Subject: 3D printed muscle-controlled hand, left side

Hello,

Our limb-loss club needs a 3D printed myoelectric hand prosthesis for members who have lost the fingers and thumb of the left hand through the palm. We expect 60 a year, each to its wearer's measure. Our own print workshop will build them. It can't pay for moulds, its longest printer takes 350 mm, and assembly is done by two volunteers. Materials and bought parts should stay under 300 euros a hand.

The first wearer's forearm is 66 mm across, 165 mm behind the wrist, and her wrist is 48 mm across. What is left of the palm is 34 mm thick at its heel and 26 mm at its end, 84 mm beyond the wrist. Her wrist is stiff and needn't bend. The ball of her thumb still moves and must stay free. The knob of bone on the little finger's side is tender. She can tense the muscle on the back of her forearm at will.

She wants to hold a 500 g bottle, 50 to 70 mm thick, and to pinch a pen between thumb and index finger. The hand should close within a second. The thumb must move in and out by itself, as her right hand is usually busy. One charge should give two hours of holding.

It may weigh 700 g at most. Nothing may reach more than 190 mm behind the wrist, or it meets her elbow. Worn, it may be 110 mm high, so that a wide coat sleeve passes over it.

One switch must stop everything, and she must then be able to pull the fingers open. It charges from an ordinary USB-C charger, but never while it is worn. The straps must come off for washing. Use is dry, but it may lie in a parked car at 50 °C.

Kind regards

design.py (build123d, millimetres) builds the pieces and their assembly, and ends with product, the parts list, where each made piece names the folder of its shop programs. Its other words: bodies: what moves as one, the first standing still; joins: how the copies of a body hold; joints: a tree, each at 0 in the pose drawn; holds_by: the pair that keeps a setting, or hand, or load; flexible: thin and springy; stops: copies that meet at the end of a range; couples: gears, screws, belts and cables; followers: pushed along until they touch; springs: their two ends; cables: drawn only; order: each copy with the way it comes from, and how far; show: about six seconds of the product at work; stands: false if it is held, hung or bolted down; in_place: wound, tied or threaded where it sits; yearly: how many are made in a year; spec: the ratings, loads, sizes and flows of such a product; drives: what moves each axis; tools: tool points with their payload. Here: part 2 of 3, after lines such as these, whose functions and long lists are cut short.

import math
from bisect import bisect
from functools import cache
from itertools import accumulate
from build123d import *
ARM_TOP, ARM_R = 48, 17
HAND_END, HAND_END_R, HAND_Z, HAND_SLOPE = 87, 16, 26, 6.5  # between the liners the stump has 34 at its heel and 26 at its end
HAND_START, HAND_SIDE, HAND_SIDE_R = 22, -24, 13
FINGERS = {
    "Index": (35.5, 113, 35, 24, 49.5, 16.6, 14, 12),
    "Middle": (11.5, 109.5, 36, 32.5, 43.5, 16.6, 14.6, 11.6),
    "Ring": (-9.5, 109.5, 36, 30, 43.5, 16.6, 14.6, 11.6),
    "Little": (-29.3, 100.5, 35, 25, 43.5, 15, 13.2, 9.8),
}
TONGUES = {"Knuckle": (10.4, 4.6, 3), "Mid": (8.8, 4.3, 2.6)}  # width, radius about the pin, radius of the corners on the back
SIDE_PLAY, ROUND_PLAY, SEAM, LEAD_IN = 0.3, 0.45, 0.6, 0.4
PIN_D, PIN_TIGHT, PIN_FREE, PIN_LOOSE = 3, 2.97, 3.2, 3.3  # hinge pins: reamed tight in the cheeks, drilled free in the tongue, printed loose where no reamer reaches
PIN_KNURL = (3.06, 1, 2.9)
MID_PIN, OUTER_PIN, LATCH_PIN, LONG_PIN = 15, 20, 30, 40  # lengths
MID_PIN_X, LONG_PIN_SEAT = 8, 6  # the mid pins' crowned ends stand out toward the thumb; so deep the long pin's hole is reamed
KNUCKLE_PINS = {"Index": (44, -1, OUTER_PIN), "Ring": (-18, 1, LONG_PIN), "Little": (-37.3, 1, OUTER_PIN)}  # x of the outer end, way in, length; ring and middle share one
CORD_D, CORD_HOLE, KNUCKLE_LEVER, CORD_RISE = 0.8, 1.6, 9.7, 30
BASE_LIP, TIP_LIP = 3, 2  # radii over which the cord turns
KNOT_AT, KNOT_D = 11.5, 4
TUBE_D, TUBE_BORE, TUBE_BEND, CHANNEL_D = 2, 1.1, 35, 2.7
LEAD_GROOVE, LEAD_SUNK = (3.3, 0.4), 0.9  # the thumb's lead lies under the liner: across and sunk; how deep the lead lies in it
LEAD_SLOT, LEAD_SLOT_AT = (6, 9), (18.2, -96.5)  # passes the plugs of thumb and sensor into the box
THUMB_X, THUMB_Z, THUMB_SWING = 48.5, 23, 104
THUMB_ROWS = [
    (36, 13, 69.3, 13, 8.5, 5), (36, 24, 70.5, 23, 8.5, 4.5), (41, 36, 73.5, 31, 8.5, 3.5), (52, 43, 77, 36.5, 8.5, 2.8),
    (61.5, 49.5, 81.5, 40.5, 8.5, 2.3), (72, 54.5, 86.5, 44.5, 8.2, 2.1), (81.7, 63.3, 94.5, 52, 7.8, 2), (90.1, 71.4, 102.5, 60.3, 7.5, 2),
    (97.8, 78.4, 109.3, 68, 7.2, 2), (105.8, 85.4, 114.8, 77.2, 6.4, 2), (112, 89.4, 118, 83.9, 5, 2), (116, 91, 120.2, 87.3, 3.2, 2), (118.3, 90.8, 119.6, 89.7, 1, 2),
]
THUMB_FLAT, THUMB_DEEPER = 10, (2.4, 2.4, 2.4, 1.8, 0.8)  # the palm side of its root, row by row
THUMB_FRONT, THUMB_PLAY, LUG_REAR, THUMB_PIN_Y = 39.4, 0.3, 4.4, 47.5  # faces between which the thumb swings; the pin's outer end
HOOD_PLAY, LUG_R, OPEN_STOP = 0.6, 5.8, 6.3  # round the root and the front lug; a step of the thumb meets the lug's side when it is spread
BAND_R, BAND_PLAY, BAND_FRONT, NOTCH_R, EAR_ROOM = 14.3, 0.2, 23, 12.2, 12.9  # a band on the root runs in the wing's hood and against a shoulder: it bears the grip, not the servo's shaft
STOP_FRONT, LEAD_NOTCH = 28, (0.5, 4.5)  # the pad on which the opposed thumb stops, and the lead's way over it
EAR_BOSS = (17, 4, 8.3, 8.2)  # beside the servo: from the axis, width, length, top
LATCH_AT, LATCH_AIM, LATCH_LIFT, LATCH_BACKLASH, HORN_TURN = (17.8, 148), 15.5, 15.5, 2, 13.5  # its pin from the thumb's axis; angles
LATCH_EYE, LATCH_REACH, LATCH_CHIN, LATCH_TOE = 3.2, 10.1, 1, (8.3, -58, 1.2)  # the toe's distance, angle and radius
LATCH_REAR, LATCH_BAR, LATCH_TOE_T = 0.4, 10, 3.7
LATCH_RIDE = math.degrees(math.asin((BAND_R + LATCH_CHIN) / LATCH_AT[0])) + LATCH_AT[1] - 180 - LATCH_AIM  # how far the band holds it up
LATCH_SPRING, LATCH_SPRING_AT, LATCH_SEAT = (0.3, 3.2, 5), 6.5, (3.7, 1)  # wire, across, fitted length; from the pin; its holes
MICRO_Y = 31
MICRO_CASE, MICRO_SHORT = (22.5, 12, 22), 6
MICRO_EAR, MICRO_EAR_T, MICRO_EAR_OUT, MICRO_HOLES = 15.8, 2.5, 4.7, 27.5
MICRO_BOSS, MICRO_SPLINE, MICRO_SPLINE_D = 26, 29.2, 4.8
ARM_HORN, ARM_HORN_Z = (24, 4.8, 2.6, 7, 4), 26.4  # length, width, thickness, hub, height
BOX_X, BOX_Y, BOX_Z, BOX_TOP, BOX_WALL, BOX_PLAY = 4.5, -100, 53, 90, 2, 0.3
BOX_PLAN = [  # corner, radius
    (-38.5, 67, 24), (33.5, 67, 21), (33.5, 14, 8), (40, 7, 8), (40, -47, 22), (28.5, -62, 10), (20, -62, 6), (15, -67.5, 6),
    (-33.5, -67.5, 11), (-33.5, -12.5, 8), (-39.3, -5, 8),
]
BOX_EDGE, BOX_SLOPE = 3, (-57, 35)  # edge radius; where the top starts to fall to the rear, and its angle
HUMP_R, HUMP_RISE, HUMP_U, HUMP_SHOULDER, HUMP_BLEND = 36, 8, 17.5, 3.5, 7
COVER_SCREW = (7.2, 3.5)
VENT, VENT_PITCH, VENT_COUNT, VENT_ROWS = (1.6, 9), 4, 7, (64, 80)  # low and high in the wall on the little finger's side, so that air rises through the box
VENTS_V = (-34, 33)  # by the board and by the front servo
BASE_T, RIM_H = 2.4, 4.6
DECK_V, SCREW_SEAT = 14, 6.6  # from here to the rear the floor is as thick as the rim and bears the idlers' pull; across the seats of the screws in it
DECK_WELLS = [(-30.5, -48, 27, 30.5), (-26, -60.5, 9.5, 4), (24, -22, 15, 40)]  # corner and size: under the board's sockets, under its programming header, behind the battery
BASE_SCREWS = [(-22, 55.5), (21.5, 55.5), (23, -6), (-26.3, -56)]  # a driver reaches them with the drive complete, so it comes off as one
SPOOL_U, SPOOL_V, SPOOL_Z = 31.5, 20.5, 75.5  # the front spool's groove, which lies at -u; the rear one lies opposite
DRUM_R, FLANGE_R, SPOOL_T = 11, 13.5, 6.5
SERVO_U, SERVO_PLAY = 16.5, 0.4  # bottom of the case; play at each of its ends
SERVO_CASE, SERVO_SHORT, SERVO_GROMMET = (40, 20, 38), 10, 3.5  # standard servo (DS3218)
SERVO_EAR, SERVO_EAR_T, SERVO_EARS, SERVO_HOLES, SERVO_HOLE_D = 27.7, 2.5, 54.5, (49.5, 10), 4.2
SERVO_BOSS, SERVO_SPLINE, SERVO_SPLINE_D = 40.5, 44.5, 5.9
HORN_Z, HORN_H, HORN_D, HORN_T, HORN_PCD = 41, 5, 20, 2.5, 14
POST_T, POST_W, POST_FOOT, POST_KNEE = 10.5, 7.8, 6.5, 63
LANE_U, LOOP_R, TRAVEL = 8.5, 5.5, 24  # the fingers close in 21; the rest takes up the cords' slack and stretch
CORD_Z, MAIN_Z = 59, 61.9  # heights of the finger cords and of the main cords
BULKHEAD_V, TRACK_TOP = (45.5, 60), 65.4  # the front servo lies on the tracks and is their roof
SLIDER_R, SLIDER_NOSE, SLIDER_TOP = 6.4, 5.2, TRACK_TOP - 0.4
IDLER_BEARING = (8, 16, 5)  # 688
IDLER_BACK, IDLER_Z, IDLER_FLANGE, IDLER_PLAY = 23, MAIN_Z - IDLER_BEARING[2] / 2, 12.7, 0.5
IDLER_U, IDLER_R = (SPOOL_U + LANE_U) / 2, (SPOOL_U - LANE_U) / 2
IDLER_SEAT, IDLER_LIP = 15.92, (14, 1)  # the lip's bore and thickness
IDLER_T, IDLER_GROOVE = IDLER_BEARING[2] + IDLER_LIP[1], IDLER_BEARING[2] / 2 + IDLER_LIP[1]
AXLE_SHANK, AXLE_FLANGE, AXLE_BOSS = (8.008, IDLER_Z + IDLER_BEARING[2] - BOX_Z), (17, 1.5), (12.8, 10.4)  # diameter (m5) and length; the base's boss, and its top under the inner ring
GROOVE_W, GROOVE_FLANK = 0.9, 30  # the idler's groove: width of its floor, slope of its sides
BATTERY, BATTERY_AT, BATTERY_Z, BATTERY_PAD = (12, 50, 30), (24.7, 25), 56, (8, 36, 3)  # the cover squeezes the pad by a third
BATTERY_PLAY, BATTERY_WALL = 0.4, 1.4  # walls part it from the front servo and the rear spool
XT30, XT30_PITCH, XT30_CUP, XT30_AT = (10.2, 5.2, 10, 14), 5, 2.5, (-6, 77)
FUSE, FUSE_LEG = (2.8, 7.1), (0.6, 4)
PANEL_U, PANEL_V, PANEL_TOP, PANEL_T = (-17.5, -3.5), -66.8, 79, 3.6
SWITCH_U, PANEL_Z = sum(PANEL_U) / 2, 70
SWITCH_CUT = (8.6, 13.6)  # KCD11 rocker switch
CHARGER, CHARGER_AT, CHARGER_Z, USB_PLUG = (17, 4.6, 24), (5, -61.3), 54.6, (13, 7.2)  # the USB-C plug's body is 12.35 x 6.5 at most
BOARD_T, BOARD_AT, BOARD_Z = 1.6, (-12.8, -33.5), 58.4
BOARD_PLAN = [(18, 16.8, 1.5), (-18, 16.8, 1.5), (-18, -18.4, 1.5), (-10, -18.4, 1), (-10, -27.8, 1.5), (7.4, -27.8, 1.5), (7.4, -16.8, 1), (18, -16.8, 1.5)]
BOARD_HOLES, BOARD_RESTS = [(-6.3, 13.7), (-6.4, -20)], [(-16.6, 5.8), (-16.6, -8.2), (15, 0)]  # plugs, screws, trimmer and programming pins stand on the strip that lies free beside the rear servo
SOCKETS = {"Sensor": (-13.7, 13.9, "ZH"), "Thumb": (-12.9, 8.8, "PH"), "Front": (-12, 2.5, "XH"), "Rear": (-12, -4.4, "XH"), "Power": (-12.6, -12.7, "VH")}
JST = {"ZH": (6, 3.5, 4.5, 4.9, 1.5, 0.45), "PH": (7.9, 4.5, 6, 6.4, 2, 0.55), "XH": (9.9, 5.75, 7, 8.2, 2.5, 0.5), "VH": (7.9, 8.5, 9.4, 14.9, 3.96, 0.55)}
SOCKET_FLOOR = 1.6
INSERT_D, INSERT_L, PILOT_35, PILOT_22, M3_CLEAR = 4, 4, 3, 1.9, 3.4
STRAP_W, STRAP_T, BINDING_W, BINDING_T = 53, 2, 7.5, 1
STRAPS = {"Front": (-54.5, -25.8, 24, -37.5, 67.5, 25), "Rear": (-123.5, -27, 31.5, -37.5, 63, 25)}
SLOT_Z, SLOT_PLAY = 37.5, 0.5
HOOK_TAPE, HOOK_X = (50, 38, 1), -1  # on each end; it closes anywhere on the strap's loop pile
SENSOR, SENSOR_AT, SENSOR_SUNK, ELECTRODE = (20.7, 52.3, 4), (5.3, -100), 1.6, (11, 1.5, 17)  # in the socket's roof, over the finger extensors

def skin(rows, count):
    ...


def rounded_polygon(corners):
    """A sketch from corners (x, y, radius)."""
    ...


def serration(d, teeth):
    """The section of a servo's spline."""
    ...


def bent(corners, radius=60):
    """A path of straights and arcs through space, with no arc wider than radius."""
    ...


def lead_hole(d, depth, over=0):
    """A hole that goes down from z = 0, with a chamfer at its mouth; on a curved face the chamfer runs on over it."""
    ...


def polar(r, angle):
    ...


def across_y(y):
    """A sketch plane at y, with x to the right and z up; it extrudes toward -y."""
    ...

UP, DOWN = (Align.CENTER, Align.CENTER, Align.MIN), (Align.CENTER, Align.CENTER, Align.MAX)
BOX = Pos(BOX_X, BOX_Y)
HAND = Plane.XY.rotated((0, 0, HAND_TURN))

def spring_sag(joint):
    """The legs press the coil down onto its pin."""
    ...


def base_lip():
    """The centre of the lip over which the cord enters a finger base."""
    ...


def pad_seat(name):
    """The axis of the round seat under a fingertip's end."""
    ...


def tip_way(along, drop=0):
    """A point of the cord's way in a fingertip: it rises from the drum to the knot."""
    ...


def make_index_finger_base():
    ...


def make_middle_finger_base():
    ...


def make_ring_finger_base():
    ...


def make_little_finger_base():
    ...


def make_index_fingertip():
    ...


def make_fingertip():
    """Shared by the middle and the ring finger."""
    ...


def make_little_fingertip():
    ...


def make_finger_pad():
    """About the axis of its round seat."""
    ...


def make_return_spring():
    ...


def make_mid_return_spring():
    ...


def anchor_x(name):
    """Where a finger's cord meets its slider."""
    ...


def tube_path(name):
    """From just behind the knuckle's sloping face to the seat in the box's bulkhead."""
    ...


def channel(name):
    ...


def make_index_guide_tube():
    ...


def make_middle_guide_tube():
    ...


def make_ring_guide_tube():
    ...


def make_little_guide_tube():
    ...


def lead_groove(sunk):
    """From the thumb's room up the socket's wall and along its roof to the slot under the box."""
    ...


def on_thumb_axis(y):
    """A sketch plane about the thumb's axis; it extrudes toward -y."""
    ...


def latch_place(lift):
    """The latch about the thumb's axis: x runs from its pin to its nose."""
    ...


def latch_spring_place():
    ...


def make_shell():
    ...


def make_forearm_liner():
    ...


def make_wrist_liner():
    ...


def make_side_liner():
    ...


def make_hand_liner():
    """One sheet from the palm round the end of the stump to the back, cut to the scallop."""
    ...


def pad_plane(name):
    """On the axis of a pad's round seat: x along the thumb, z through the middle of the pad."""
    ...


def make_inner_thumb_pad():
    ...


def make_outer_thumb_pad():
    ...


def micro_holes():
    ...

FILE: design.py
@cache
def make_thumb():
    deeper = [*THUMB_DEEPER, *[0] * len(THUMB_ROWS)]
    rows = [(xa, ya, xb, yb, THUMB_Z - h - more, THUMB_Z + h, THUMB_Z, n, n) for (xa, ya, xb, yb, h, n), more in zip(THUMB_ROWS, deeper)]
    ear, inner = MICRO_Y - MICRO_EAR, -MICRO_SHORT - 0.25
    with BuildPart() as thumb:
        add(skin(rows, 24))
        split(bisect_by=Plane.XY.offset(THUMB_Z - THUMB_FLAT))
        split(bisect_by=across_y(ear), keep=Keep.BOTTOM)
        for radius, rear in ((NOTCH_R, 0), (THUMB_FLAT, BAND_FRONT)):  # the root turns inside the wing's hood
            with BuildSketch(on_thumb_axis(60)):
                Rectangle(30, 40, align=(Align.MAX, Align.CENTER))
                Circle(radius, mode=Mode.SUBTRACT)
            extrude(amount=60 - rear, mode=Mode.SUBTRACT)
        with BuildSketch(on_thumb_axis(BAND_FRONT)):  # the band ends in the face that the latch holds, square to its thrust
            Circle(BAND_R)
            with Locations((inner, 0)):
                Rectangle(20, 40, align=(Align.MAX, Align.CENTER), mode=Mode.INTERSECT)
            with Locations(Rot(0, 0, THUMB_SWING - LATCH_BACKLASH) * latch_place(0) * Pos(LATCH_REACH, 0)):
                Rectangle(20, 20, align=(Align.MAX, Align.CENTER), mode=Mode.SUBTRACT)
        extrude(amount=BAND_FRONT - ear)
        with Locations((THUMB_X + EAR_BOSS[0] - 1, ear, THUMB_Z)):
            Box(EAR_BOSS[1] + 0.5, *EAR_BOSS[2:], align=Align.MIN)
        with Locations((THUMB_X + OPEN_STOP, THUMB_FRONT, THUMB_Z)):
            Box(30, 20, 30, align=(Align.MAX, Align.MIN, Align.CENTER), mode=Mode.SUBTRACT)
        with Locations((THUMB_X + inner, MICRO_Y + 1, THUMB_Z - MICRO_CASE[1] / 2 - 0.2)):  # micro servo pocket, 23 long, open at the top
            Box(MICRO_CASE[0] + 0.5, 25, 20, align=(Align.MIN, Align.MAX, Align.MIN), mode=Mode.SUBTRACT)
            Box(10, MICRO_Y + 1 - BAND_FRONT, 40, align=(Align.MAX, Align.MAX, Align.CENTER), mode=Mode.SUBTRACT)  # room for the lead's loop, right through so that the swing can't shear it
        with Locations((THUMB_X, THUMB_PIN_Y - MID_PIN + 0.7, THUMB_Z - 2)):  # here a blade levers the pin out
            Box(4, 3, 20, align=(Align.CENTER, Align.MAX, Align.MIN), mode=Mode.SUBTRACT)
        with Locations(*[Plane((THUMB_X + x, ear, THUMB_Z), z_dir=(0, 1, 0)) for x in micro_holes()]):
            Cylinder(PILOT_22 / 2, 8.5, align=UP, mode=Mode.SUBTRACT)
        with Locations(Plane((THUMB_X, THUMB_FRONT, THUMB_Z), z_dir=(0, 1, 0))):
            add(lead_hole(PIN_FREE, 8.5), mode=Mode.SUBTRACT)
    return thumb.part


def make_thumb_latch():
    """About its pin along z, from its front face: a bar that props the thumb's band, a sleeve, and the toe that lies over the horn."""
    length, (reach, angle, toe) = BAND_FRONT - LATCH_REAR, LATCH_TOE
    with BuildPart() as latch:
        Cylinder(LATCH_EYE, length, align=UP)
        with Locations((0, LATCH_EYE)):
            Box(LATCH_REACH, LATCH_EYE + LATCH_CHIN, LATCH_BAR, align=(Align.MIN, Align.MAX, Align.MIN))
        with BuildSketch(Plane.XY.offset(length)):
            side = math.degrees(math.acos((LATCH_EYE - toe) / reach))
            tip = Vector(*polar(reach, angle))
            Polygon(polar(LATCH_EYE, angle - side), tip + polar(toe, angle - side), tip + polar(toe, angle + side), polar(LATCH_EYE, angle + side), align=None)
            with Locations(tip):
                Circle(toe)
        extrude(amount=-LATCH_TOE_T)
        with Locations(Plane((LATCH_SPRING_AT, LATCH_EYE, LATCH_BAR / 2), z_dir=(0, 1, 0))):
            Cylinder(LATCH_SEAT[0] / 2, LATCH_SEAT[1], align=DOWN, mode=Mode.SUBTRACT)
        with Locations(Rot(180, 0, 0)):
            add(lead_hole(PIN_FREE, length), mode=Mode.SUBTRACT)
    return latch.part


def make_latch_spring():
    wire, across, length = LATCH_SPRING
    return ring(across - 2 * wire, across, length)


# ======== Straps
def strap_path(name):
    """Corners (x, z, radius) of a strap's middle: round the left bar, under the limb, out through the right slot and back over its other end."""
    _, left, right, outer, reach, shoulder = STRAPS[name]
    floor, under, run = (BINDING_T + STRAP_T / 2 + k * (STRAP_T + HOOK_TAPE[2]) for k in range(3))
    return [(HOOK_X + HOOK_TAPE[0] / 2, under, 0), (outer, under, 11), (outer, SLOT_Z, 4), (left, SLOT_Z, 4), (left, run, 9), (right, run, 9), (right, SLOT_Z, 4),
            (reach - 17, SLOT_Z, 18), (reach, shoulder, 14), (reach, floor, 12), (HOOK_X - HOOK_TAPE[0] / 2, floor, 0)]


def path_turns(path):
    """The heading of each straight, and the turn at each corner in degrees, to the left."""
    headings = [math.degrees(math.atan2(b[1] - a[1], b[0] - a[0])) for a, b in zip(path, path[1:])]
    return headings, [0, *((b - a + 180) % 360 - 180 for a, b in zip(headings, headings[1:])), 0]


def band(name, low, high, width):
    """A band that follows a strap's path, between two offsets to its left."""
    path, sides = strap_path(name), []
    headings, turns = path_turns(path)
    for side in (low, high):
        corners = []
        for (x, z, r), heading, turn in zip(path, [headings[0], *headings], turns):
            dx, dz = polar(side / math.cos(math.radians(turn / 2)), heading + turn / 2 + 90)
            corners.append((x + dx, z + dz, r and r - side * math.copysign(1, turn)))
        sides.append(corners)
    with BuildPart() as part:
        with BuildSketch(Plane.XZ):
            with BuildLine():
                for corners in sides:
                    FilletPolyline(*[c[:2] for c in corners], radius=[c[2] for c in corners[1:-1]])
                for end in (0, -1):
                    Line(sides[0][end][:2], sides[1][end][:2])
            make_face()
        extrude(amount=width, dir=(0, 1, 0))
    return part.part


def make_front_strap():
    return band("Front", -STRAP_T / 2, STRAP_T / 2, STRAP_W)


def make_rear_strap():
    return band("Rear", -STRAP_T / 2, STRAP_T / 2, STRAP_W)


def make_front_binding():
    return band("Front", STRAP_T / 2, STRAP_T / 2 + BINDING_T, BINDING_W)


def make_rear_binding():
    return band("Rear", STRAP_T / 2, STRAP_T / 2 + BINDING_T, BINDING_W)


# ======== Box
@cache
def box_plan(inset=0):
    with BuildSketch() as plan:
        add(rounded_polygon(BOX_PLAN))
        if inset:
            offset(amount=-inset)
    return plan.sketch


def box_body(inset):
    """The cover's outside, or with an inset the room in it."""
    top, (start, angle) = BOX_TOP - inset, BOX_SLOPE
    knee, (dy, dz) = start + inset * math.tan(math.radians(angle / 2)), polar(25, 180 + angle)
    bottom = BOX_Z + 0.2 - inset
    with BuildPart() as body:
        side_view = rounded_polygon([(80, bottom, 0), (80, top, 0), (knee, top, 14 - inset), (knee + dy, top + dz, 0), (knee + dy, bottom, 0)])
        extrude(Plane.YZ * side_view, amount=60, both=True)
        for side in (1, -1):  # a hump over each spool
            axis = Axis((0, -side * SPOOL_V, BOX_TOP + HUMP_RISE - HUMP_R), (1, 0, 0))
            r, u = HUMP_R - inset, HUMP_U + inset
            with BuildPart(mode=Mode.PRIVATE) as hump:
                with BuildSketch(Plane(axis.position, x_dir=(side, 0, 0), z_dir=(0, 0, side))):
                    add(rounded_polygon([(u - 6, 0, 0), (55, 0, 0), (55, r, 0), (u + 2, r, HUMP_SHOULDER - inset), (u - 6, r - 24, 0)]))
                revolve(axis=axis)
                split(bisect_by=Plane.XY.offset(top - 4))
            add(hump.part)
            if not inset:
                foot = body.edges(Select.LAST).filter_by(lambda e: abs(e.bounding_box().size.Z) + abs(e.center().Z - top) < 0.01 and abs(e.center().X) < 54 and all(abs(v.X) < 56 for v in e.vertices()))
                fillet(foot, HUMP_BLEND)
        extrude(Pos(0, 0, bottom) * box_plan(inset), amount=60, dir=(0, 0, 1), mode=Mode.INTERSECT)
        if not inset:
            walls = body.faces().filter_by(lambda f: abs(f.normal_at().Z) < 1e-6)
            fillet([e for f in walls for e in f.edges() if e.bounding_box().min.Z > BOX_Z + 5], BOX_EDGE)
    return body.part


def cover_screws():
    return [(side * COVER_SCREW[0], side * COVER_SCREW[1]) for side in (1, -1)]


@cache
def make_box_cover():
    with BuildPart() as cover:
        add(box_body(0))
        add(box_body(BOX_WALL), mode=Mode.SUBTRACT)
        with Locations(*[(u, v, BOX_TOP) for u, v in cover_screws()]):
            Hole(M3_CLEAR / 2, BOX_WALL + 1)
        with Locations((sum(PANEL_U) / 2, PANEL_V, PANEL_TOP + BOX_PLAY)):  # notch for the switch panel
            Box(PANEL_U[1] - PANEL_U[0] + 2 * BOX_PLAY, 6, 30, align=DOWN, mode=Mode.SUBTRACT)
        with Locations((0, BOX_PLAN[0][1] - BOX_WALL - 0.3, BOX_Z + 0.2)):  # bevel over the guide tubes
            Box(2 * (LANE_U + LOOP_R + TUBE_D), 1.9, 1.9, rotation=(45, 0, 0), mode=Mode.SUBTRACT)
        with Locations((CHARGER_AT[0], CHARGER_AT[1] + 1, CHARGER_Z + CHARGER[2] + BOX_PLAY)):  # holds the charger down against its plug
            Box(6, 5.7, 3.6, align=(Align.CENTER, Align.MAX, Align.MIN))
        with BuildSketch(Plane.YZ):
            with Locations(*[(v, z) for v in VENTS_V for z in VENT_ROWS]), GridLocations(VENT_PITCH, 0, VENT_COUNT, 1):
                SlotOverall(VENT[1], VENT[0], rotation=90)
        extrude(amount=-45, mode=Mode.SUBTRACT)
    return cover.part


def servo_plane(side):
    """On the bottom of the front (1) or rear (-1) servo's case: x along the case, z along the shaft."""
    return Plane((side * SERVO_U, side * SPOOL_V, SPOOL_Z), x_dir=(0, side, 0), z_dir=(-side, 0, 0))


def servo_holes():
    middle = SERVO_CASE[0] / 2 - SERVO_SHORT
    return [(middle + a * SERVO_HOLES[0] / 2, b * SERVO_HOLES[1] / 2) for a in (-1, 1) for b in (-1, 1)]


def idler_at(side):
    return (-side * IDLER_U, side * SPOOL_V - IDLER_BACK)


@cache
def make_box_base():
    """Floor of the box with the servos' cradle, the sliders' tracks and the switch panel."""
    floor, deck, ear, top = BOX_Z + BASE_T, BOX_Z + RIM_H, SERVO_EAR - SERVO_U, BOX_TOP - BOX_WALL
    near, far = SPOOL_V - SERVO_SHORT - SERVO_PLAY, SPOOL_V - SERVO_SHORT + SERVO_CASE[0] + SERVO_PLAY
    post_top, width, track = SPOOL_Z + SERVO_CASE[1] / 2 - 1.2, 2 * (LANE_U + LOOP_R) + 6, TRAVEL + SLIDER_R + SLIDER_NOSE
    with BuildPart() as base:
        extrude(Pos(0, 0, BOX_Z) * box_plan(BOX_WALL + BOX_PLAY), amount=RIM_H, dir=(0, 0, 1))
        chamfer(base.edges().group_by(Axis.Z)[-1], LEAD_IN)
        # The floor is sunk inside the rim, but for a deck that ties both idlers to the cradle
        with BuildSketch(Plane.XY.offset(floor)):
            with Locations((0, DECK_V)):
                Rectangle(100, 60, align=(Align.CENTER, Align.MIN))
            for x, y, *size in DECK_WELLS:
                with Locations((x, y)):
                    Rectangle(*size, align=Align.MIN)
            with Locations(*BASE_SCREWS):
                Circle(SCREW_SEAT / 2)
            add(box_plan(BOX_WALL + BOX_PLAY + 1.5), mode=Mode.INTERSECT)
        extrude(amount=RIM_H, mode=Mode.SUBTRACT)
        # Two tracks, from the guide tubes' bulkhead back to the cradle
        with Locations((0, BULKHEAD_V[1], BOX_Z)):
            Box(width, BULKHEAD_V[1] - near, TRACK_TOP - BOX_Z, align=(Align.CENTER, Align.MAX, Align.MIN))
        with Locations(*[(side * LANE_U, BULKHEAD_V[0], floor) for side in (1, -1)]):
            Box(2 * (SLIDER_R + BOX_PLAY), track, 12, align=(Align.CENTER, Align.MAX, Align.MIN), mode=Mode.SUBTRACT)
        # Cradle: a front post, a middle block that also carries the cover, and a rear post
        with Locations((-ear, far, TRACK_TOP)):
            Box(POST_T, POST_W, post_top - TRACK_TOP, align=Align.MIN)
        with BuildSketch(across_y(near)):
            half = [(POST_FOOT, BOX_Z), (POST_FOOT, POST_KNEE), (ear, POST_KNEE + ear - POST_FOOT), (ear, post_top)]
            Polygon(*half, *[(-u, z) for u, z in half[::-1]], align=None)
        extrude(amount=2 * near)
        with Locations(*[(u, v, top) for u, v in cover_screws()]):
            Cylinder(4, 8, align=DOWN)
            with Locations((0, 0, -8)):
                Cone(2, 4, 2.5, align=DOWN)
            add(lead_hole(INSERT_D, INSERT_L + 2), mode=Mode.SUBTRACT)
        with BuildSketch(across_y(-far)):
            back = ear - POST_T
            Polygon((back - 3.5, BOX_Z), (ear, BOX_Z), (ear, post_top), (back, post_top), (back, POST_KNEE - 1), (back - 3.5, POST_KNEE - 4.5), align=None)
        extrude(amount=POST_W)
        for side in (1, -1):
            with Locations(*[servo_plane(side).location * Pos(x, y, SERVO_EAR) for x, y in servo_holes()]):
                Cylinder(PILOT_35 / 2, 8.5, align=DOWN, mode=Mode.SUBTRACT)
        # Battery pocket, walled off from the front servo and the rear spool
        pocket = (BATTERY[0] + 2 * BATTERY_PLAY, BATTERY[1] + 2 * BATTERY_PLAY)
        with Locations((BATTERY_AT[0] - pocket[0] / 2 - BATTERY_WALL, BATTERY_AT[1] - pocket[1] / 2 - BATTERY_WALL, BOX_Z)):
            Box(BATTERY[0] + 1, pocket[1] + 2 * BATTERY_WALL, TRACK_TOP - BOX_Z, align=Align.MIN)
            Box(BATTERY[0] + 2, pocket[1], post_top - BOX_Z, align=Align.MIN)
        with Locations((BATTERY_AT[0] + BOX_PLAY, BATTERY_AT[1], BATTERY_Z)):  # the cover is its outer wall
            Box(pocket[0] + 2 * BOX_PLAY, pocket[1], BATTERY[2], align=UP, mode=Mode.SUBTRACT)
        with Locations((*BATTERY_AT, TRACK_TOP), (*BATTERY_AT, post_top)), GridLocations(0, pocket[1], 1, 2):
            Box(pocket[0], 1, 1, rotation=(45, 0, 0), mode=Mode.SUBTRACT)
        # The charger's pocket, open below at its port
        with Locations((CHARGER_AT[0], -far - POST_W, BOX_Z)):
            Box(CHARGER[0] + 2.8, CHARGER[1] + 1.8, TRACK_TOP - BOX_Z, align=(Align.CENTER, Align.MAX, Align.MIN))
        with BuildSketch(Plane.XY.offset(BOX_Z)):
            with Locations((CHARGER_AT[0] + CHARGER[0] / 2, CHARGER_AT[1])):
                Rectangle(6, 12)
            add(box_plan(BOX_WALL + BOX_PLAY), mode=Mode.SUBTRACT)
        extrude(amount=TRACK_TOP - BOX_Z, mode=Mode.SUBTRACT)
        with Locations((*CHARGER_AT, CHARGER_Z)):
            Box(CHARGER[0] + 0.4, CHARGER[1] + 0.6, CHARGER[2], align=UP, mode=Mode.SUBTRACT)
            with Locations((0, -3, 0)):
                Box(USB_PLUG[0], USB_PLUG[1] + 6, 3, align=DOWN, mode=Mode.SUBTRACT)
        # For each idler its room, a post that keeps a slack cord in the groove, and a boss for the axle
        for side in (1, -1):
            with Locations((*idler_at(side), deck)):
                with Locations((*polar(IDLER_FLANGE + IDLER_PLAY + 1.8, 45 * side - 90), -RIM_H)):
                    Cylinder(2, AXLE_SHANK[1], align=UP)
                Cylinder(IDLER_FLANGE + IDLER_PLAY, TRACK_TOP - deck + 0.6, align=UP, mode=Mode.SUBTRACT)
                Cylinder(AXLE_BOSS[0] / 2, IDLER_Z - deck - 0.5, align=UP)
                Cylinder(AXLE_BOSS[1] / 2, IDLER_Z - deck, align=UP)
            with Locations(Plane((*idler_at(side), BOX_Z), z_dir=(0, 0, -1))):
                add(lead_hole(IDLER_BEARING[0] + 0.15, AXLE_SHANK[1]), mode=Mode.SUBTRACT)
        with Locations((*BOARD_AT, BOARD_Z)):
            with Locations(*BOARD_RESTS):
                Cylinder(1.3, BOARD_Z - BOX_Z, align=DOWN)
            with Locations(*BOARD_HOLES):
                Cylinder(2.6, BOARD_Z - BOX_Z, align=DOWN)
                Hole(PILOT_22 / 2, 8)
        # Switch panel, thinned where the switch's latches catch
        with Locations((PANEL_U[0], PANEL_V, BOX_Z)):
            Box(PANEL_U[1] - PANEL_U[0], PANEL_T, PANEL_TOP - BOX_Z, align=Align.MIN)
        with Locations((SWITCH_U, PANEL_V, PANEL_Z)):
            Box(SWITCH_CUT[0], 2 * PANEL_T, SWITCH_CUT[1], mode=Mode.SUBTRACT)
        with Locations((SWITCH_U, PANEL_V + BOX_WALL, PANEL_Z - SWITCH_CUT[1] / 2 - 1.2)):
            Box(SWITCH_CUT[0], PANEL_T, 20, align=(Align.CENTER, Align.MIN, Align.MIN), mode=Mode.SUBTRACT)
        # Ways for tubes, leads and screws
        for name in FINGERS:
            u = anchor_x(name) - BOX_X
            with Locations((u, BULKHEAD_V[0] + 5, BOX_Z)):
                Box(CHANNEL_D + 0.6, 20, CORD_Z + 1.6 - BOX_Z, align=(Align.CENTER, Align.MIN, Align.MIN), mode=Mode.SUBTRACT)
            with Locations(BOX.inverse()):
                add(channel(name), mode=Mode.SUBTRACT)
            with Locations((u, BULKHEAD_V[0] + 1, CORD_Z)):
                Cylinder(0.7, 3, rotation=(90, 0, 0), mode=Mode.SUBTRACT)
        with BuildSketch(Plane.XY.offset(BOX_Z)):
            with Locations((LEAD_SLOT_AT[0] - BOX_X, LEAD_SLOT_AT[1] - BOX_Y)):
                RectangleRounded(*LEAD_SLOT, 1)
            with Locations(*BASE_SCREWS):
                Circle(M3_CLEAR / 2)
        extrude(amount=RIM_H, mode=Mode.SUBTRACT)
    return base.part


def make_spool():
    """On the servo's disc horn; the cord is knotted in a pocket."""
    groove = SPOOL_U + SERVO_U - HORN_Z - HORN_H
    rise = FLANGE_R - DRUM_R
    with BuildPart() as spool:
        with BuildSketch(Plane.XZ):
            Polygon((3, 0), (FLANGE_R, 0), (FLANGE_R, 1), (DRUM_R, groove - 0.6), (DRUM_R, groove + 0.6), (FLANGE_R, groove + 0.6 + rise), (FLANGE_R, SPOOL_T), (3, SPOOL_T), align=None)
        revolve(axis=Axis.Z)
        with Locations((0, 0, SPOOL_T)):
            with PolarLocations(HORN_PCD / 2, 2):
                CounterBoreHole(M3_CLEAR / 2, 3.1, SPOOL_T - 3.5)
            with Locations((0, DRUM_R - 4)):
                Hole(KNOT_D / 2, SPOOL_T - 2)
        with Locations((0, DRUM_R, groove)):
            Cylinder(0.7, 8, rotation=(90, 0, 0), mode=Mode.SUBTRACT)
    return spool.part


def make_idler():
    """Turns the main cord back to its spool; a 688 bearing is pressed in against the lip."""
    bore, lip, seat = IDLER_LIP[0] / 2, IDLER_LIP[1], IDLER_SEAT / 2
    root, (dr, dz) = IDLER_R - CORD_D / 2, polar(3, GROOVE_FLANK)
    with BuildPart() as idler:
        with BuildSketch(Plane.XZ):
            Polygon((bore, 0), (IDLER_FLANGE, 0), (IDLER_FLANGE, IDLER_T), (seat + LEAD_IN, IDLER_T), (seat, IDLER_T - LEAD_IN), (seat, lip), (bore, lip), align=None)
            with Locations((root, IDLER_GROOVE)):
                Polygon((0, GROOVE_W / 2), (0, -GROOVE_W / 2), (dr, -GROOVE_W / 2 - dz), (dr, GROOVE_W / 2 + dz), align=None, mode=Mode.SUBTRACT)
        revolve(axis=Axis.Z)
    return idler.part


def make_idler_axle():
    """Pressed into the bearing from under the base; its flange bears the tilt of the cord's pull."""
    (shank, length), (flange, thick) = AXLE_SHANK, AXLE_FLANGE
    with BuildPart() as axle:
        with BuildSketch(Plane.XZ):
            Polygon((0, -thick), (flange / 2, -thick), (flange / 2, 0), (shank / 2, 0), (shank / 2, length - LEAD_IN), (shank / 2 - LEAD_IN, length), (0, length), align=None)
        revolve(axis=Axis.Z)
    return axle.part


def make_slider():
    """Equaliser: one cord serves two fingers and slides round the groove, so that one closes on when the other has touched.
    The main cord passes over it to a knot in the pocket; between the two pulls the slider is only squeezed."""
    floor, ledge, core = BOX_Z + BASE_T, CORD_Z - 0.5, LOOP_R - CORD_D / 2
    half = [(core, ledge), (core, ledge + 1), (SLIDER_R, ledge + 1 + SLIDER_R - core), (SLIDER_R, SLIDER_TOP)]
    with BuildPart() as slider:
        plan = rounded_polygon([(-SLIDER_R, -SLIDER_R, 2.5), (SLIDER_R, -SLIDER_R, 2.5), (SLIDER_R, SLIDER_NOSE, 0), (-SLIDER_R, SLIDER_NOSE, 0)])
        extrude(Pos(0, 0, floor) * plan, amount=ledge - floor, dir=(0, 0, 1))
        chamfer(slider.edges().group_by(Axis.Z)[0], LEAD_IN)
        with BuildSketch(Plane.XZ):
            Polygon(*half, (0, SLIDER_TOP), (0, ledge), align=None)
        revolve(axis=-Axis.Z, revolution_arc=180)
        with BuildSketch(Plane.XZ):
            Polygon(*half, *[(-u, z) for u, z in half[::-1]], align=None)
        extrude(amount=-SLIDER_NOSE)
        with Locations((0, 0, MAIN_Z)):
            Cylinder(0.7, 8, rotation=(90, 0, 0), align=UP, mode=Mode.SUBTRACT)
            with Locations((0, 1.5, -KNOT_D / 2)):
                Cylinder(KNOT_D / 2, 10, align=UP, mode=Mode.SUBTRACT)
    return slider.part


def make_battery_pad():
    with BuildPart() as pad:
        Box(*BATTERY_PAD, align=UP)
    return pad.part


def make_controller_board():
    with BuildPart() as board:
        with BuildSketch():
            add(rounded_polygon(BOARD_PLAN))
            with Locations(*BOARD_HOLES):
                Circle(1.35, mode=Mode.SUBTRACT)
            x, y, kind = SOCKETS["Power"]
            with Locations((x, y + JST[kind][5])), GridLocations(JST[kind][4], 0, 2, 1):
                Circle(0.85, mode=Mode.SUBTRACT)
        extrude(amount=BOARD_T)
    return board.part


# ======== Bought units
def make_servo_case():
    length, width, height = SERVO_CASE
    with BuildPart() as case:
        with Locations((length / 2 - SERVO_SHORT, 0)):
            Box(length, width, height, align=UP)
            fillet(case.edges().filter_by(Axis.Z), 1.2)
            with Locations((0, 0, SERVO_EAR)):
                Box(SERVO_EARS, width - 1.5, SERVO_EAR_T, align=UP)
        with Locations((0, 0, height)):
            Cylinder(6.5, SERVO_BOSS - height, align=UP)
        with Locations((-SERVO_SHORT, 0, SERVO_GROMMET)):
            Box(2, 6, 3, align=(Align.MAX, Align.CENTER, Align.CENTER))
        with Locations(*[(x, y, SERVO_EAR + SERVO_EAR_T) for x, y in servo_holes()]):
            Hole(SERVO_HOLE_D / 2, SERVO_EAR_T)
        with Locations((0, 0, SERVO_BOSS)):
            Hole(3.03, 8)
    return case.part


def servo_output(boss, top, d, teeth, thread, shaft):
    with BuildPart() as output:
        with Locations((0, 0, boss)):
            Cylinder(shaft / 2, 8, align=DOWN)
        extrude(Pos(0, 0, boss) * serration(d, teeth), amount=top - boss, dir=(0, 0, 1))
        with Locations((0, 0, top)):
            Hole(thread / 2, 6.5)
    return output.part

def make_servo_output():
    return servo_output(SERVO_BOSS, SERVO_SPLINE, SERVO_SPLINE_D, 25, 3, 6)


def make_disc_horn():
    with BuildPart() as horn:
        Cylinder(4.5, HORN_H, align=UP)
        with Locations((0, 0, HORN_H)):
            Cylinder(HORN_D / 2, HORN_T, align=DOWN)
            Hole(1.6)
            with PolarLocations(HORN_PCD / 2, 4):
                Hole(1.5)
        extrude(serration(SERVO_SPLINE_D + 0.04, 25), amount=SERVO_SPLINE - HORN_Z, dir=(0, 0, 1), mode=Mode.SUBTRACT)
    return horn.part


def make_thumb_servo_case():
    length, width, height = MICRO_CASE
    with BuildPart() as case:
        with Locations((length / 2 - MICRO_SHORT, 0)):
            Box(length, width, height, align=UP)
            with Locations((0, 0, MICRO_EAR)):
                Box(length + 2 * MICRO_EAR_OUT, width, MICRO_EAR_T, align=UP)
        with Locations((0, 0, height)):  # gear boss
            Cylinder(width / 2 - 0.1, MICRO_BOSS - height, align=UP)
            with Locations((5.8, 0)):
                Cylinder(2.8, MICRO_BOSS - height, align=UP)
        with Locations(*[(x, 0, MICRO_EAR + MICRO_EAR_T) for x in micro_holes()]):
            Hole(1.25, MICRO_EAR_T)
        with Locations((0, 0, MICRO_BOSS)):
            Hole(2.53, 8)
    return case.part


def make_thumb_servo_output():
    return servo_output(MICRO_BOSS, MICRO_SPLINE, MICRO_SPLINE_D, 20, 2.5, 5)


def make_thumb_horn():
    length, width, thick, hub, height = ARM_HORN
    with BuildPart() as horn:
        Cylinder(hub / 2, height, align=UP)
        with BuildSketch(Plane.XY.offset(height - thick)):
            SlotOverall(length, width)
        extrude(amount=thick)
        Hole(1.35)
        extrude(serration(MICRO_SPLINE_D + 0.04, 20), amount=MICRO_SPLINE - ARM_HORN_Z, dir=(0, 0, 1), mode=Mode.SUBTRACT)
    return horn.part


def make_battery():
    with BuildPart() as battery:
        Box(*BATTERY, align=UP)
        fillet(battery.edges().filter_by(Axis.Y), 1.5)
    return battery.part


def make_power_switch():
    """Rocker switch, panel face at z = 0."""
    width, height = SWITCH_CUT
    with BuildPart() as switch:
        Box(width - 0.1, height - 0.1, 10, align=DOWN)
        Box(10.3, 15, 1.5, align=UP)
        with BuildSketch(Plane.YZ):
            Polygon((-5.2, 1.5), (5.2, 1.5), (5.2, 4), (0, 2.6), (-5.2, 2), align=None)
        extrude(amount=3.4, both=True)
        with BuildSketch(Plane.YZ):  # latches
            for side in (1, -1):
                Polygon(*[(side * y, z) for y, z in ((height / 2 - 0.2, -BOX_WALL), (height / 2 - 0.2, -7), (height / 2 + 0.4, -BOX_WALL))][::side], align=None)
        extrude(amount=2, both=True)
        with Locations((0, 0, -10)), GridLocations(0, 4.5, 1, 3):
            Box(2.8, 0.6, 4, align=DOWN)
    return switch.part


def make_charger():
    """A sleeved module, with its USB-C port in the face at z = 0."""
    with BuildPart() as charger:
        Box(*CHARGER, align=UP)
        with BuildSketch():
            SlotOverall(8.34, 2.56)
            Rectangle(6.7, 0.7, mode=Mode.SUBTRACT)
        extrude(amount=6.2, mode=Mode.SUBTRACT)
    return charger.part


def socket(length, width, height):
    """A shrouded header with its key slot."""
    with BuildPart() as part:
        Box(length, width, height, align=UP)
        with Locations((0, 0, SOCKET_FLOOR)):
            Box(length - 1.2, width - 1.2, height, align=UP, mode=Mode.SUBTRACT)
            Box(2, width, height, align=(Align.CENTER, Align.MIN, Align.MIN), mode=Mode.SUBTRACT)
    return part.part


def plug(length, width, height):
    with BuildPart() as part:
        Box(length - 1.16, width - 1.2, height, align=UP)
        Box(1.9, width / 2, height, align=(Align.CENTER, Align.MIN, Align.MIN))
    return part.part


def jst_socket(kind):
    return socket(*JST[kind][:3])


def jst_plug(kind):
    return plug(*JST[kind][:2], JST[kind][3])


def make_battery_socket():
    with BuildPart() as part:
        add(socket(*XT30[:3]))
        with GridLocations(XT30_PITCH, 0, 2, 1):  # solder cups
            Cylinder(1, XT30_CUP, align=DOWN)
            Cylinder(FUSE_LEG[0] / 2 + 0.05, XT30_CUP, align=DOWN, mode=Mode.SUBTRACT)
    return part.part


def make_battery_plug():
    return plug(*XT30[:2], XT30[3])


def make_fuse():
    """Axial fuse in a sleeve; one leg is soldered to the battery's connector, the other to the lead."""
    with BuildPart() as fuse:
        Cylinder(FUSE[0] / 2, FUSE[1], align=DOWN)
        fillet(fuse.edges().filter_by(GeomType.CIRCLE), 0.6)
        Cylinder(FUSE_LEG[0] / 2, FUSE_LEG[1], align=UP)
    return fuse.part


def make_muscle_sensor():
    with BuildPart() as sensor:
        with BuildSketch():
            RectangleRounded(*SENSOR[:2], 6)
        extrude(amount=SENSOR[2])
    return sensor.part


def make_electrode():
    with BuildPart() as electrode:
        Cylinder(ELECTRODE[0] / 2, ELECTRODE[1], align=UP)
        fillet(electrode.edges().sort_by(Axis.Z)[-1], 1)
    return electrode.part


def make_hook_tape():
    with BuildPart() as tape:
        Box(*HOOK_TAPE, align=UP)
    return tape.part


# ======== Standard parts
def hinge_pin(length):
    """Crowned and knurled at its outer end."""
    crest, start, end = PIN_KNURL
    with BuildPart() as pin:
        Cylinder(PIN_D / 2, length, align=UP)
        chamfer(pin.edges().sort_by(Axis.Z)[-1], 0.3)
        fillet(pin.edges().sort_by(Axis.Z)[0], start - 0.1)
        with Locations((0, 0, start)):
            Cylinder(PIN_D, end - start, align=UP, mode=Mode.SUBTRACT)
        extrude(Pos(0, 0, start) * serration(crest, 12), amount=end - start, dir=(0, 0, 1))
    return pin.part


def screw(d, length, head_d, head_h, point=0, slotted=False):
    with BuildPart() as part:
        Cylinder(head_d / 2, head_h, align=UP)
        fillet(part.edges().sort_by(Axis.Z)[-1], head_h * 0.55)
        Cylinder(d / 2, length - point, align=DOWN)
        if point:
            with Locations((0, 0, point - length)):
                Cone(d / 10, d / 2, point, align=DOWN)
        with Locations((0, 0, head_h)):
            if slotted:
                Box(head_d + 1, 0.8, 0.9, align=DOWN, mode=Mode.SUBTRACT)
            else:
                with PolarLocations(0, 2, angular_range=180):
                    Box(head_d / 2, d / 5, head_h / 2, align=DOWN, mode=Mode.SUBTRACT)
    return part.part


def ring(bore, outside, height, align=UP):
    with BuildPart() as part:
        Cylinder(outside / 2, height, align=align)
        Cylinder(bore / 2, height, align=align, mode=Mode.SUBTRACT)
    return part.part


# ======== Places
KNUCKLE = {name: Pos(*f[:3]) for name, f in FINGERS.items()}
MID = {name: KNUCKLE[name] * Pos(0, f[3], 0) for name, f in FINGERS.items()}
JOINTS = {"Knuckle": KNUCKLE, "Mid": MID}
ON_PIN = Plane((0, 0, 0), x_dir=(0, 0, 1), z_dir=(-1, 0, 0)).location
MICRO = on_thumb_axis(MICRO_Y).location
LATCH = on_thumb_axis(BAND_FRONT).location * latch_place(LATCH_RIDE)
SWITCH = BOX * Plane((SWITCH_U, PANEL_V, PANEL_Z), x_dir=(1, 0, 0), z_dir=(0, -1, 0)).location
ON_BOARD = BOX * Pos(*BOARD_AT, BOARD_Z + BOARD_T)
HEADER = {name: ON_BOARD * Pos(x, y) for name, (x, y, _) in SOCKETS.items()}
SIDES = {"front": 1, "rear": -1}  # the front drive closes ring and little finger, the rear one index and middle
DRIVE_OF = {"Index": "rear", "Middle": "rear", "Ring": "front", "Little": "front"}
SERVO = [BOX * servo_plane(side).location for side in SIDES.values()]
SPOOL = [place * Pos(0, 0, HORN_Z + HORN_H) * Rot(0, 0, -90 * side) for place, side in zip(SERVO, SIDES.values())]
LANE = [BOX * Pos(-side * LANE_U, BULKHEAD_V[0] - SLIDER_NOSE) for side in SIDES.values()]
IDLER = [BOX * Pos(*idler_at(side), IDLER_Z) for side in SIDES.values()]
STRAP_MIDDLE = [y + STRAP_W / 2 for y, *_ in STRAPS.values()]
ON_ROOF = Pos(0, 0, ARM_TOP) * Rot(0, 180, 0)
IN_ROOF = Pos(*SENSOR_AT, ARM_TOP + SENSOR_SUNK) * Rot(0, 180, 0)
XT30_V = SPOOL_V - SERVO_SHORT + SERVO_CASE[0] + SERVO_PLAY + POST_W + XT30[1] / 2  # on the face of the front post
CONNECTOR = BOX * Plane((XT30_AT[0], XT30_V, XT30_AT[1]), x_dir=(0, 0, -1), z_dir=(1, 0, 0)).location

if __name__ == "__main__":
    spring, mid_spring, pad, fingertip = make_return_spring(), make_mid_return_spring(), make_finger_pad(), make_fingertip()
    pin, outer_pin, insert, m3_screw = hinge_pin(MID_PIN), hinge_pin(OUTER_PIN), ring(3, INSERT_D, INSERT_L, DOWN), screw(3, 6, 5.6, 2.4)
    knuckle_pin = {name: Plane((x, *FINGERS[name][1:3]), z_dir=(way, 0, 0)).location for name, (x, way, _) in KNUCKLE_PINS.items()}
    front_binding, rear_binding = make_front_binding(), make_rear_binding()
    assembly = Compound(children=[
        Location() * make_shell(),  # Shell-1
        ON_ROOF * make_forearm_liner(),  # Forearm liner-1
        ON_ROOF * make_wrist_liner(),  # Wrist liner-1
        HAND.location * make_hand_liner(),  # Hand liner-1
        HAND.location * Plane((HAND_SIDE, 0, HAND_Z), x_dir=(0, 1, 0), z_dir=(1, 0, 0)).location * make_side_liner(),  # Side liner-1
        Pos(0, STRAPS["Front"][0]) * make_front_strap(),  # Front strap-1
        Pos(0, STRAPS["Rear"][0]) * make_rear_strap(),  # Rear strap-1
        *[Pos(0, STRAPS["Front"][0] + y) * front_binding for y in (0, STRAP_W - BINDING_W)],  # Front binding
        *[Pos(0, STRAPS["Rear"][0] + y) * rear_binding for y in (0, STRAP_W - BINDING_W)],  # Rear binding
        *[Pos(HOOK_X, y, k * (BINDING_T + STRAP_T)) * make_hook_tape() for y in STRAP_MIDDLE for k in (1, 2)],  # Hook tape
        IN_ROOF * make_muscle_sensor(),  # Muscle sensor-1
        *[IN_ROOF * Pos(0, k * ELECTRODE[2], SENSOR[2]) * make_electrode() for k in (-1, 0, 1)],  # Electrode
        KNUCKLE["Index"] * make_index_finger_base(),  # Index finger base-1
        KNUCKLE["Middle"] * make_middle_finger_base(),  # Middle finger base-1
        KNUCKLE["Ring"] * make_ring_finger_base(),  # Ring finger base-1
        KNUCKLE["Little"] * make_little_finger_base(),  # Little finger base-1
        MID["Index"] * make_index_fingertip(),  # Index fingertip-1
        *[MID[name] * fingertip for name in ("Middle", "Ring")],  # Fingertip
        MID["Little"] * make_little_fingertip(),  # Little fingertip-1
        *[place * Pos(0, *pad_seat(name)) * pad for name, place in MID.items()],  # Finger pad
        *[place * Pos(0, 0, -spring_sag("Knuckle")) * ON_PIN * spring for place in KNUCKLE.values()],  # Return spring
        *[place * Pos(0, 0, -spring_sag("Mid")) * ON_PIN * mid_spring for place in MID.values()],  # Mid return spring
        *[place * Pos(MID_PIN_X, 0, 0) * ON_PIN * pin for place in MID.values()],  # Joint pin
        on_thumb_axis(THUMB_PIN_Y).location * pin,  # Joint pin-5
        *[knuckle_pin[name] * outer_pin for name in ("Index", "Little")],  # Knuckle pin
        knuckle_pin["Ring"] * hinge_pin(LONG_PIN),  # Long knuckle pin-1
        Location() * make_index_guide_tube(),  # Index guide tube-1
        Location() * make_middle_guide_tube(),  # Middle guide tube-1
        Location() * make_ring_guide_tube(),  # Ring guide tube-1
        Location() * make_little_guide_tube(),  # Little guide tube-1
        Location() * make_thumb(),  # Thumb-1
        pad_plane("Inner").location * make_inner_thumb_pad(),  # Inner thumb pad-1
        pad_plane("Outer").location * make_outer_thumb_pad(),  # Outer thumb pad-1
        MICRO * make_thumb_servo_case(),  # Thumb servo case-1
        MICRO * make_thumb_servo_output(),  # Thumb servo output-1
        MICRO * Pos(0, 0, ARM_HORN_Z) * make_thumb_horn(),  # Thumb horn-1
        MICRO * Pos(0, 0, ARM_HORN_Z + ARM_HORN[4]) * screw(2.5, 6, 5, 2.1),  # Thumb horn screw, nylon patch-1
        *[MICRO * Pos(x, 0, MICRO_EAR + MICRO_EAR_T) * screw(2.2, 9.5, 4.2, 1.8, 1.8) for x in micro_holes()],  # Thumb servo screw
        LATCH * make_thumb_latch(),  # Thumb latch-1
        latch_spring_place() * make_latch_spring(),  # Latch spring-1
        on_thumb_axis(STOP_FRONT).location * latch_place(0) * hinge_pin(LATCH_PIN),  # Latch pin-1
        BOX * make_box_base(),  # Box base-1
        BOX * make_box_cover(),  # Box cover-1
        *[BOX * Pos(u, v, BOX_Z) * insert for u, v in BASE_SCREWS],  # Insert
        *[BOX * Pos(u, v, BOX_TOP - BOX_WALL) * insert for u, v in cover_screws()],  # Insert
        *[BOX * Pos(u, v, BOX_Z + BASE_T) * m3_screw for u, v in BASE_SCREWS],  # Pan screw, nylon patch
        *[BOX * Pos(u, v, BOX_TOP) * Rot(0, 0, a) * screw(3, 6, 5.6, 1.8, slotted=True) for (u, v), a in zip(cover_screws(), (0, -50))],  # Cover screw
        *[place * make_servo_case() for place in SERVO],  # Servo case
        *[place * make_servo_output() for place in SERVO],  # Servo output
        *[place * Pos(x, y, SERVO_EAR + SERVO_EAR_T) * screw(3.5, 9.5, 6.6, 2.9, 2.8) for place in SERVO for x, y in servo_holes()],  # Servo screw
        *[place * Pos(0, 0, HORN_Z) * make_disc_horn() for place in SERVO],  # Disc horn
        *[place * make_spool() for place in SPOOL],  # Spool
        *[place * Pos(x, 0, z) * m3_screw for place in SPOOL for x, z in ((0, 0), (HORN_PCD / 2, 3.5), (-HORN_PCD / 2, 3.5))],  # Pan screw, nylon patch
        *[place * make_slider() for place in LANE],  # Slider
        *[place * ring(IDLER_BEARING[0], 10.6, IDLER_BEARING[2]) for place in IDLER],  # Bearing inner ring
        *[place * ring(11.2, *IDLER_BEARING[1:]) for place in IDLER],  # Bearing outer ring
        *[place * Pos(0, 0, -IDLER_LIP[1]) * make_idler() for place in IDLER],  # Idler
        *[place * Pos(0, 0, BOX_Z - IDLER_Z) * make_idler_axle() for place in IDLER],  # Idler axle
        BOX * Pos(*BATTERY_AT, BATTERY_Z) * make_battery(),  # Battery-1
        BOX * Pos(*BATTERY_AT, BATTERY_Z + BATTERY[2]) * make_battery_pad(),  # Battery pad-1
        CONNECTOR * make_battery_socket(),  # Battery socket-1
        CONNECTOR * Pos(0, 0, SOCKET_FLOOR) * make_battery_plug(),  # Battery plug-1
        CONNECTOR * Pos(XT30_PITCH / 2, 0, -FUSE_LEG[1]) * make_fuse(),  # Fuse-1
        SWITCH * make_power_switch(),  # Power and stop switch-1
        BOX * Pos(*CHARGER_AT, CHARGER_Z) * make_charger(),  # Charger-1
        BOX * Pos(*BOARD_AT, BOARD_Z) * make_controller_board(),  # Controller board-1
        *[ON_BOARD * Pos(x, y) * screw(2.2, 6.5, 4.2, 1.8, 1.8) for x, y in BOARD_HOLES],  # Board screw
        HEADER["Sensor"] * jst_socket("ZH"),  # Sensor socket-1
        HEADER["Sensor"] * Pos(0, 0, SOCKET_FLOOR) * jst_plug("ZH"),  # Sensor plug-1
        HEADER["Thumb"] * jst_socket("PH"),  # Thumb socket-1
        HEADER["Thumb"] * Pos(0, 0, SOCKET_FLOOR) * jst_plug("PH"),  # Thumb plug-1
        *[HEADER[name] * jst_socket("XH") for name in ("Front", "Rear")],  # Servo socket
        *[HEADER[name] * Pos(0, 0, SOCKET_FLOOR) * jst_plug("XH") for name in ("Front", "Rear")],  # Servo plug
        HEADER["Power"] * jst_socket("VH"),  # Power socket-1
        HEADER["Power"] * Pos(0, 0, SOCKET_FLOOR) * jst_plug("VH"),  # Power plug-1
    ])


# ======== Product
def xyz(v):
    return [round(c, 2) for c in v]


def along(path, body="frame"):
    """A cable's points on a path: each end of a straight and the middle of each arc."""
    spots = [(path.edges()[0], 0), *((e, t) for e in path.edges() for t in ((0.5, 1) if e.geom_type == GeomType.CIRCLE else (1,)))]
    return [[body, xyz(e @ t), xyz(e % t)] for e, t in spots]


def in_box(*corners):
    return [(BOX_X + u, BOX_Y + v, z) for u, v, z in corners]


def wire(d, colour, corners):
    return {"d": d, "finish": f"{colour} plastic", "through": along(bent(corners, 3.3 * d))}


def lead(points, d, colours=("brown", "red", "orange")):
    """Three cores side by side along a cable's points: minus, plus and signal."""
    side, cores = Vector(0.6, 0.5, 0.6), [[], [], []]
    for body, at, way in points:
        ahead = Vector(way).normalized()
        side = (side - ahead * side.dot(ahead)).normalized()
        for k, core in enumerate(cores):
            a, b = polar(0.58 * d, 120 * k)
            core.append([body, xyz(Vector(at) + side * a + ahead.cross(side) * b), way])
    return [{"d": d, "finish": f"{colour} plastic", "through": core} for colour, core in zip(colours, cores)]


def finger_run(name):
    """A cord's points from its knot in the fingertip to the bulkhead."""
    tip, base, lip, down = f"{name.lower()} tip", f"{name.lower()} base", base_lip(), (0, *polar(-1, CORD_RISE))
    points = [(tip, MID, tip_way(along, CORD_D / 2), down) for along in (10, 2)]
    points += [(base, MID, (-6, -TONGUES["Mid"][1] - CORD_D), NY), (base, KNUCKLE, (lip[0], lip[1] + BASE_LIP + CORD_D / 2), NY)]
    return [[body, xyz(joint[name].position + Vector(0, *at)), xyz(way)] for body, joint, at, way in points] + along(tube_path(name))


def finger_cord(k, drive):
    """From one fingertip round the slider to its neighbour's."""
    out, home = (finger_run(name) for name in FINGERS if DRIVE_OF[name] == drive)
    loop = [[f"{drive} slider", xyz(LANE[k - 1].position + Vector(LOOP_R * c, -LOOP_R * s, CORD_Z)), xyz((-s, -c, 0))] for c, s in (polar(1, a) for a in range(0, 181, 45))]
    return {"d": CORD_D, "finish": "grey fabric", "through": out + loop + [[body, at, [-c for c in way]] for body, at, way in home[::-1]]}


def main_cord(drive):
    """From its knot in the slider round the idler to its knot in the spool."""
    side = SIDES[drive]
    (u, v), r = idler_at(side), DRUM_R + CORD_D / 2
    points = [(f"{drive} slider", (-side * LANE_U, BULKHEAD_V[0] - SLIDER_NOSE + dv, MAIN_Z), NY) for dv in (-1, -SLIDER_R)]
    for c, s in (polar(1, a) for a in range(0, 181, 45)):
        points.append(("frame", (u + side * IDLER_R * c, v - IDLER_R * s, MAIN_Z), (-side * s, -c, 0)))
    for body, angle in (("frame", 0), ("frame", 40), ("frame", 80), (f"{drive} spool", 86)):
        c, s = polar(1, angle)
        points.append((body, (-side * SPOOL_U, side * SPOOL_V + r * s, SPOOL_Z - r * c), (0, c, s)))
    points += [(f"{drive} spool", (-side * SPOOL_U, side * SPOOL_V + DRUM_R - depth, SPOOL_Z), NY) for depth in (0.5, 4)]
    return {"d": CORD_D, "finish": "grey fabric", "through": [[body, xyz(*in_box(p)), xyz(way)] for body, p, way in points]}


def into_plug(name, high, du=0):
    """The last two corners of a lead that comes down into its plug."""
    x, y, kind = SOCKETS[name]
    return [(BOARD_AT[0] + x + du, BOARD_AT[1] + y, z) for z in (high, BOARD_Z + BOARD_T + SOCKET_FLOOR + JST[kind][3])]


def pole(side, u):
    """On the line of the battery connector's minus (1) or plus (-1) pole."""
    return (u, XT30_V, XT30_AT[1] + side * XT30_PITCH / 2)


def battery_lead(side):
    """From the battery's front end round the corner of the box to its plug."""
    u, z = BATTERY_AT[0] - 1.5, pole(side, 0)[2]
    return in_box((u, BATTERY_AT[1] + BATTERY[1] / 2, z), (u, 56, z), pole(side, 17.5), pole(side, XT30_AT[0] + SOCKET_FLOOR + XT30[3]))


def thumb_lead():
    """From its servo in a loop under the wing's hood, then along its groove under the liner and up into the box."""
    loop = [["thumb", [THUMB_X - MICRO_SHORT, MICRO_Y - 1.5, THUMB_Z - 1], NX]]
    for angle, y, way in ((125, 28.5, (-0.3, -0.9, -0.2)), (158, 25, (-0.6, 0, -0.8))):
        loop.append(["frame", xyz((on_thumb_axis(y).location * Pos(*polar(EAR_ROOM - 1.5, angle))).position), way])
    groove, (u, v) = lead_groove(LEAD_SUNK), (14.1, 1.2)
    return loop + along(bent(groove, 12))[:-1] + along(bent([groove[-1], *in_box((u, v, groove[-1][2]), (u, v, OVER), (u, -10.5, OVER), *into_plug("Thumb", OVER))], 3.3))


def sensor_lead():
    """From the sensor's side straight up through the slot: no part of it lies on the skin."""
    u, z = SENSOR_AT[0] + SENSOR[0] / 2 - BOX_X, ARM_TOP + LEAD_SUNK
    return along(bent(in_box((u, 0.1, z), (u + 4.4, 0.1, z), (u + 4.4, 0.1, 60), (12.3, 0.1, 76), (12.3, 0.1, OVER), (12.3, -8.5, OVER), *into_plug("Sensor", OVER)), 3.3))


def copies(piece, *numbers):
    return [f"{piece}-{n}" for n in numbers]


def put(names, way=None, travel=30):
    return {"put": [names] if isinstance(names, str) else names, **({"from": xyz(way), "travel": travel} if way else {})}


def made(folder, material, finish):
    return {"folder": folder, "material": material, "finish": finish}


def thread(male, d, pitch, start, end):
    return {"male": male, "d": d, "pitch": pitch, "from": xyz(start), "to": xyz(end)}


OVER = (SPOOL_Z + SERVO_CASE[1] / 2 + BOX_TOP - BOX_WALL) / 2  # leads cross between the servos and the cover
TURN = round(math.degrees(TRAVEL / (DRUM_R + CORD_D / 2)))  # of a spool from open to closed
TAB_V, GROMMET_U = PANEL_V + 12.2, SERVO_U - SERVO_GROMMET
X, Y, Z, NX, NY, NZ = (1, 0, 0), (0, 1, 0), (0, 0, 1), (-1, 0, 0), (0, -1, 0), (0, 0, -1)
BLACK, PRINT, FOAM, KNIT = "#1d2027 paint", "#26282c plastic", "#8a8985 foam", "#101114 fabric"
SERVO_NAME = "DS3218 standard servo, 6 V, 2.0 N m stall, metal gears, with potentiometer"
MICRO_NAME = "MG90 micro servo in the SG90's case, 6 V, 0.22 N m stall, metal gears, with potentiometer"
SENSOR_NAME = "myoelectric (EMG) sensor module, 5 V 14 mA, with three dry electrodes"
PLUGS = {"Sensor": ("ZH", "B3B-ZR", "ZHR-3", 1, 0.1), "Thumb": ("PH", "B3B-PH-K", "PHR-3", 2, 0.2), "Servo": ("XH", "B3B-XH-A", "XHP-3", 3, 0.3), "Power": ("VH", "B2P-VH", "VHR-2N", 10, 0.7)}  # amperes, grams
ON_THE_BOARD = [("Sensor", 1), ("Thumb", 1), ("Servo", 1), ("Servo", 2), ("Power", 1)]
TIP = {"Index": "Index fingertip-1", "Middle": "Fingertip-1", "Ring": "Fingertip-2", "Little": "Little fingertip-1"}
BASE = {name: f"{name} finger base-1" for name in FINGERS}
NUMBER = {name: k for k, name in enumerate(FINGERS, 1)}
DRIVES = list(enumerate(SIDES, 1))
PAN, HORN_SCREW = "Pan screw, nylon patch", "Thumb horn screw, nylon patch"
LIFTED = Plane(on_thumb_axis(0).location * latch_place(LATCH_LIFT))

product = {
    "name": "Myoelectric hand prosthesis, 3D printed",
    "yearly": 60,
    "pieces": {
        "Shell": made("shell", "PETG", BLACK),
        **{f"{name} finger base": made(f"{name.lower()}_finger_base", "PETG", BLACK) for name in FINGERS},
        **{name: made(name.lower().replace(" ", "_"), "PETG", BLACK) for name in ("Index fingertip", "Fingertip", "Little fingertip", "Thumb", "Box cover")},
        **{name: made(name.lower().replace(" ", "_"), "PETG", PRINT) for name in ("Box base", "Spool", "Slider", "Thumb latch")},
        "Idler": made("idler", "acetal (POM)", "white plastic"),
        "Idler axle": made("idler_axle", "aluminium 6061-T6", "aluminium"),
        **{name: made(name.lower().replace(" ", "_"), "foam", FOAM) for name in ("Forearm liner", "Wrist liner", "Hand liner", "Side liner", "Battery pad")},
        **{name: made(name.lower().replace(" ", "_"), "fabric", KNIT) for name in ("Front strap", "Rear strap", "Front binding", "Rear binding")},
        **{name: made(name.lower().replace(" ", "_"), "rubber", "#85888c rubber") for name in ("Finger pad", "Inner thumb pad", "Outer thumb pad")},
        **{name: {**made(name.lower().replace(" ", "_"), "stainless spring steel 301", "stainless steel"), "flexible": True} for name in ("Return spring", "Mid return spring")},
        "Latch spring": made("latch_spring", "stainless spring steel 301", "stainless steel"),
        "Controller board": made("controller_board", "FR4", "green plastic"),
        **{f"{name} guide tube": {"bought": f"PTFE tube 2 x 1.1, {tube_path(name).length:.0f} long", "material": "PTFE", "finish": "white plastic", "grams": 0.8, "flexible": True} for name in FINGERS},
        "Hook tape": {"bought": "hook-and-loop tape, 38 mm, the hook side", "material": "fabric", "finish": KNIT, "grams": 0.7},
        "Muscle sensor": {"bought": SENSOR_NAME, "finish": "red plastic", "grams": 6},
        "Electrode": {"bought": SENSOR_NAME, "material": "stainless steel 316", "finish": "stainless steel", "grams": 0.5},
        "Servo case": {"bought": SERVO_NAME, "finish": "black plastic", "grams": 57},
        "Servo output": {"bought": SERVO_NAME, "finish": "steel", "grams": 3, "threads": [thread(False, 3, 0.5, (0, 0, SERVO_SPLINE), (0, 0, SERVO_SPLINE - 6.5))]},
        "Disc horn": {"bought": "aluminium servo disc horn, 25 teeth", "material": "aluminium 6061-T6", "finish": "aluminium", "grams": 2,
                      "threads": [thread(False, 3, 0.5, (*polar(HORN_PCD / 2, a), HORN_H), (*polar(HORN_PCD / 2, a), HORN_H - HORN_T)) for a in range(0, 360, 90)]},
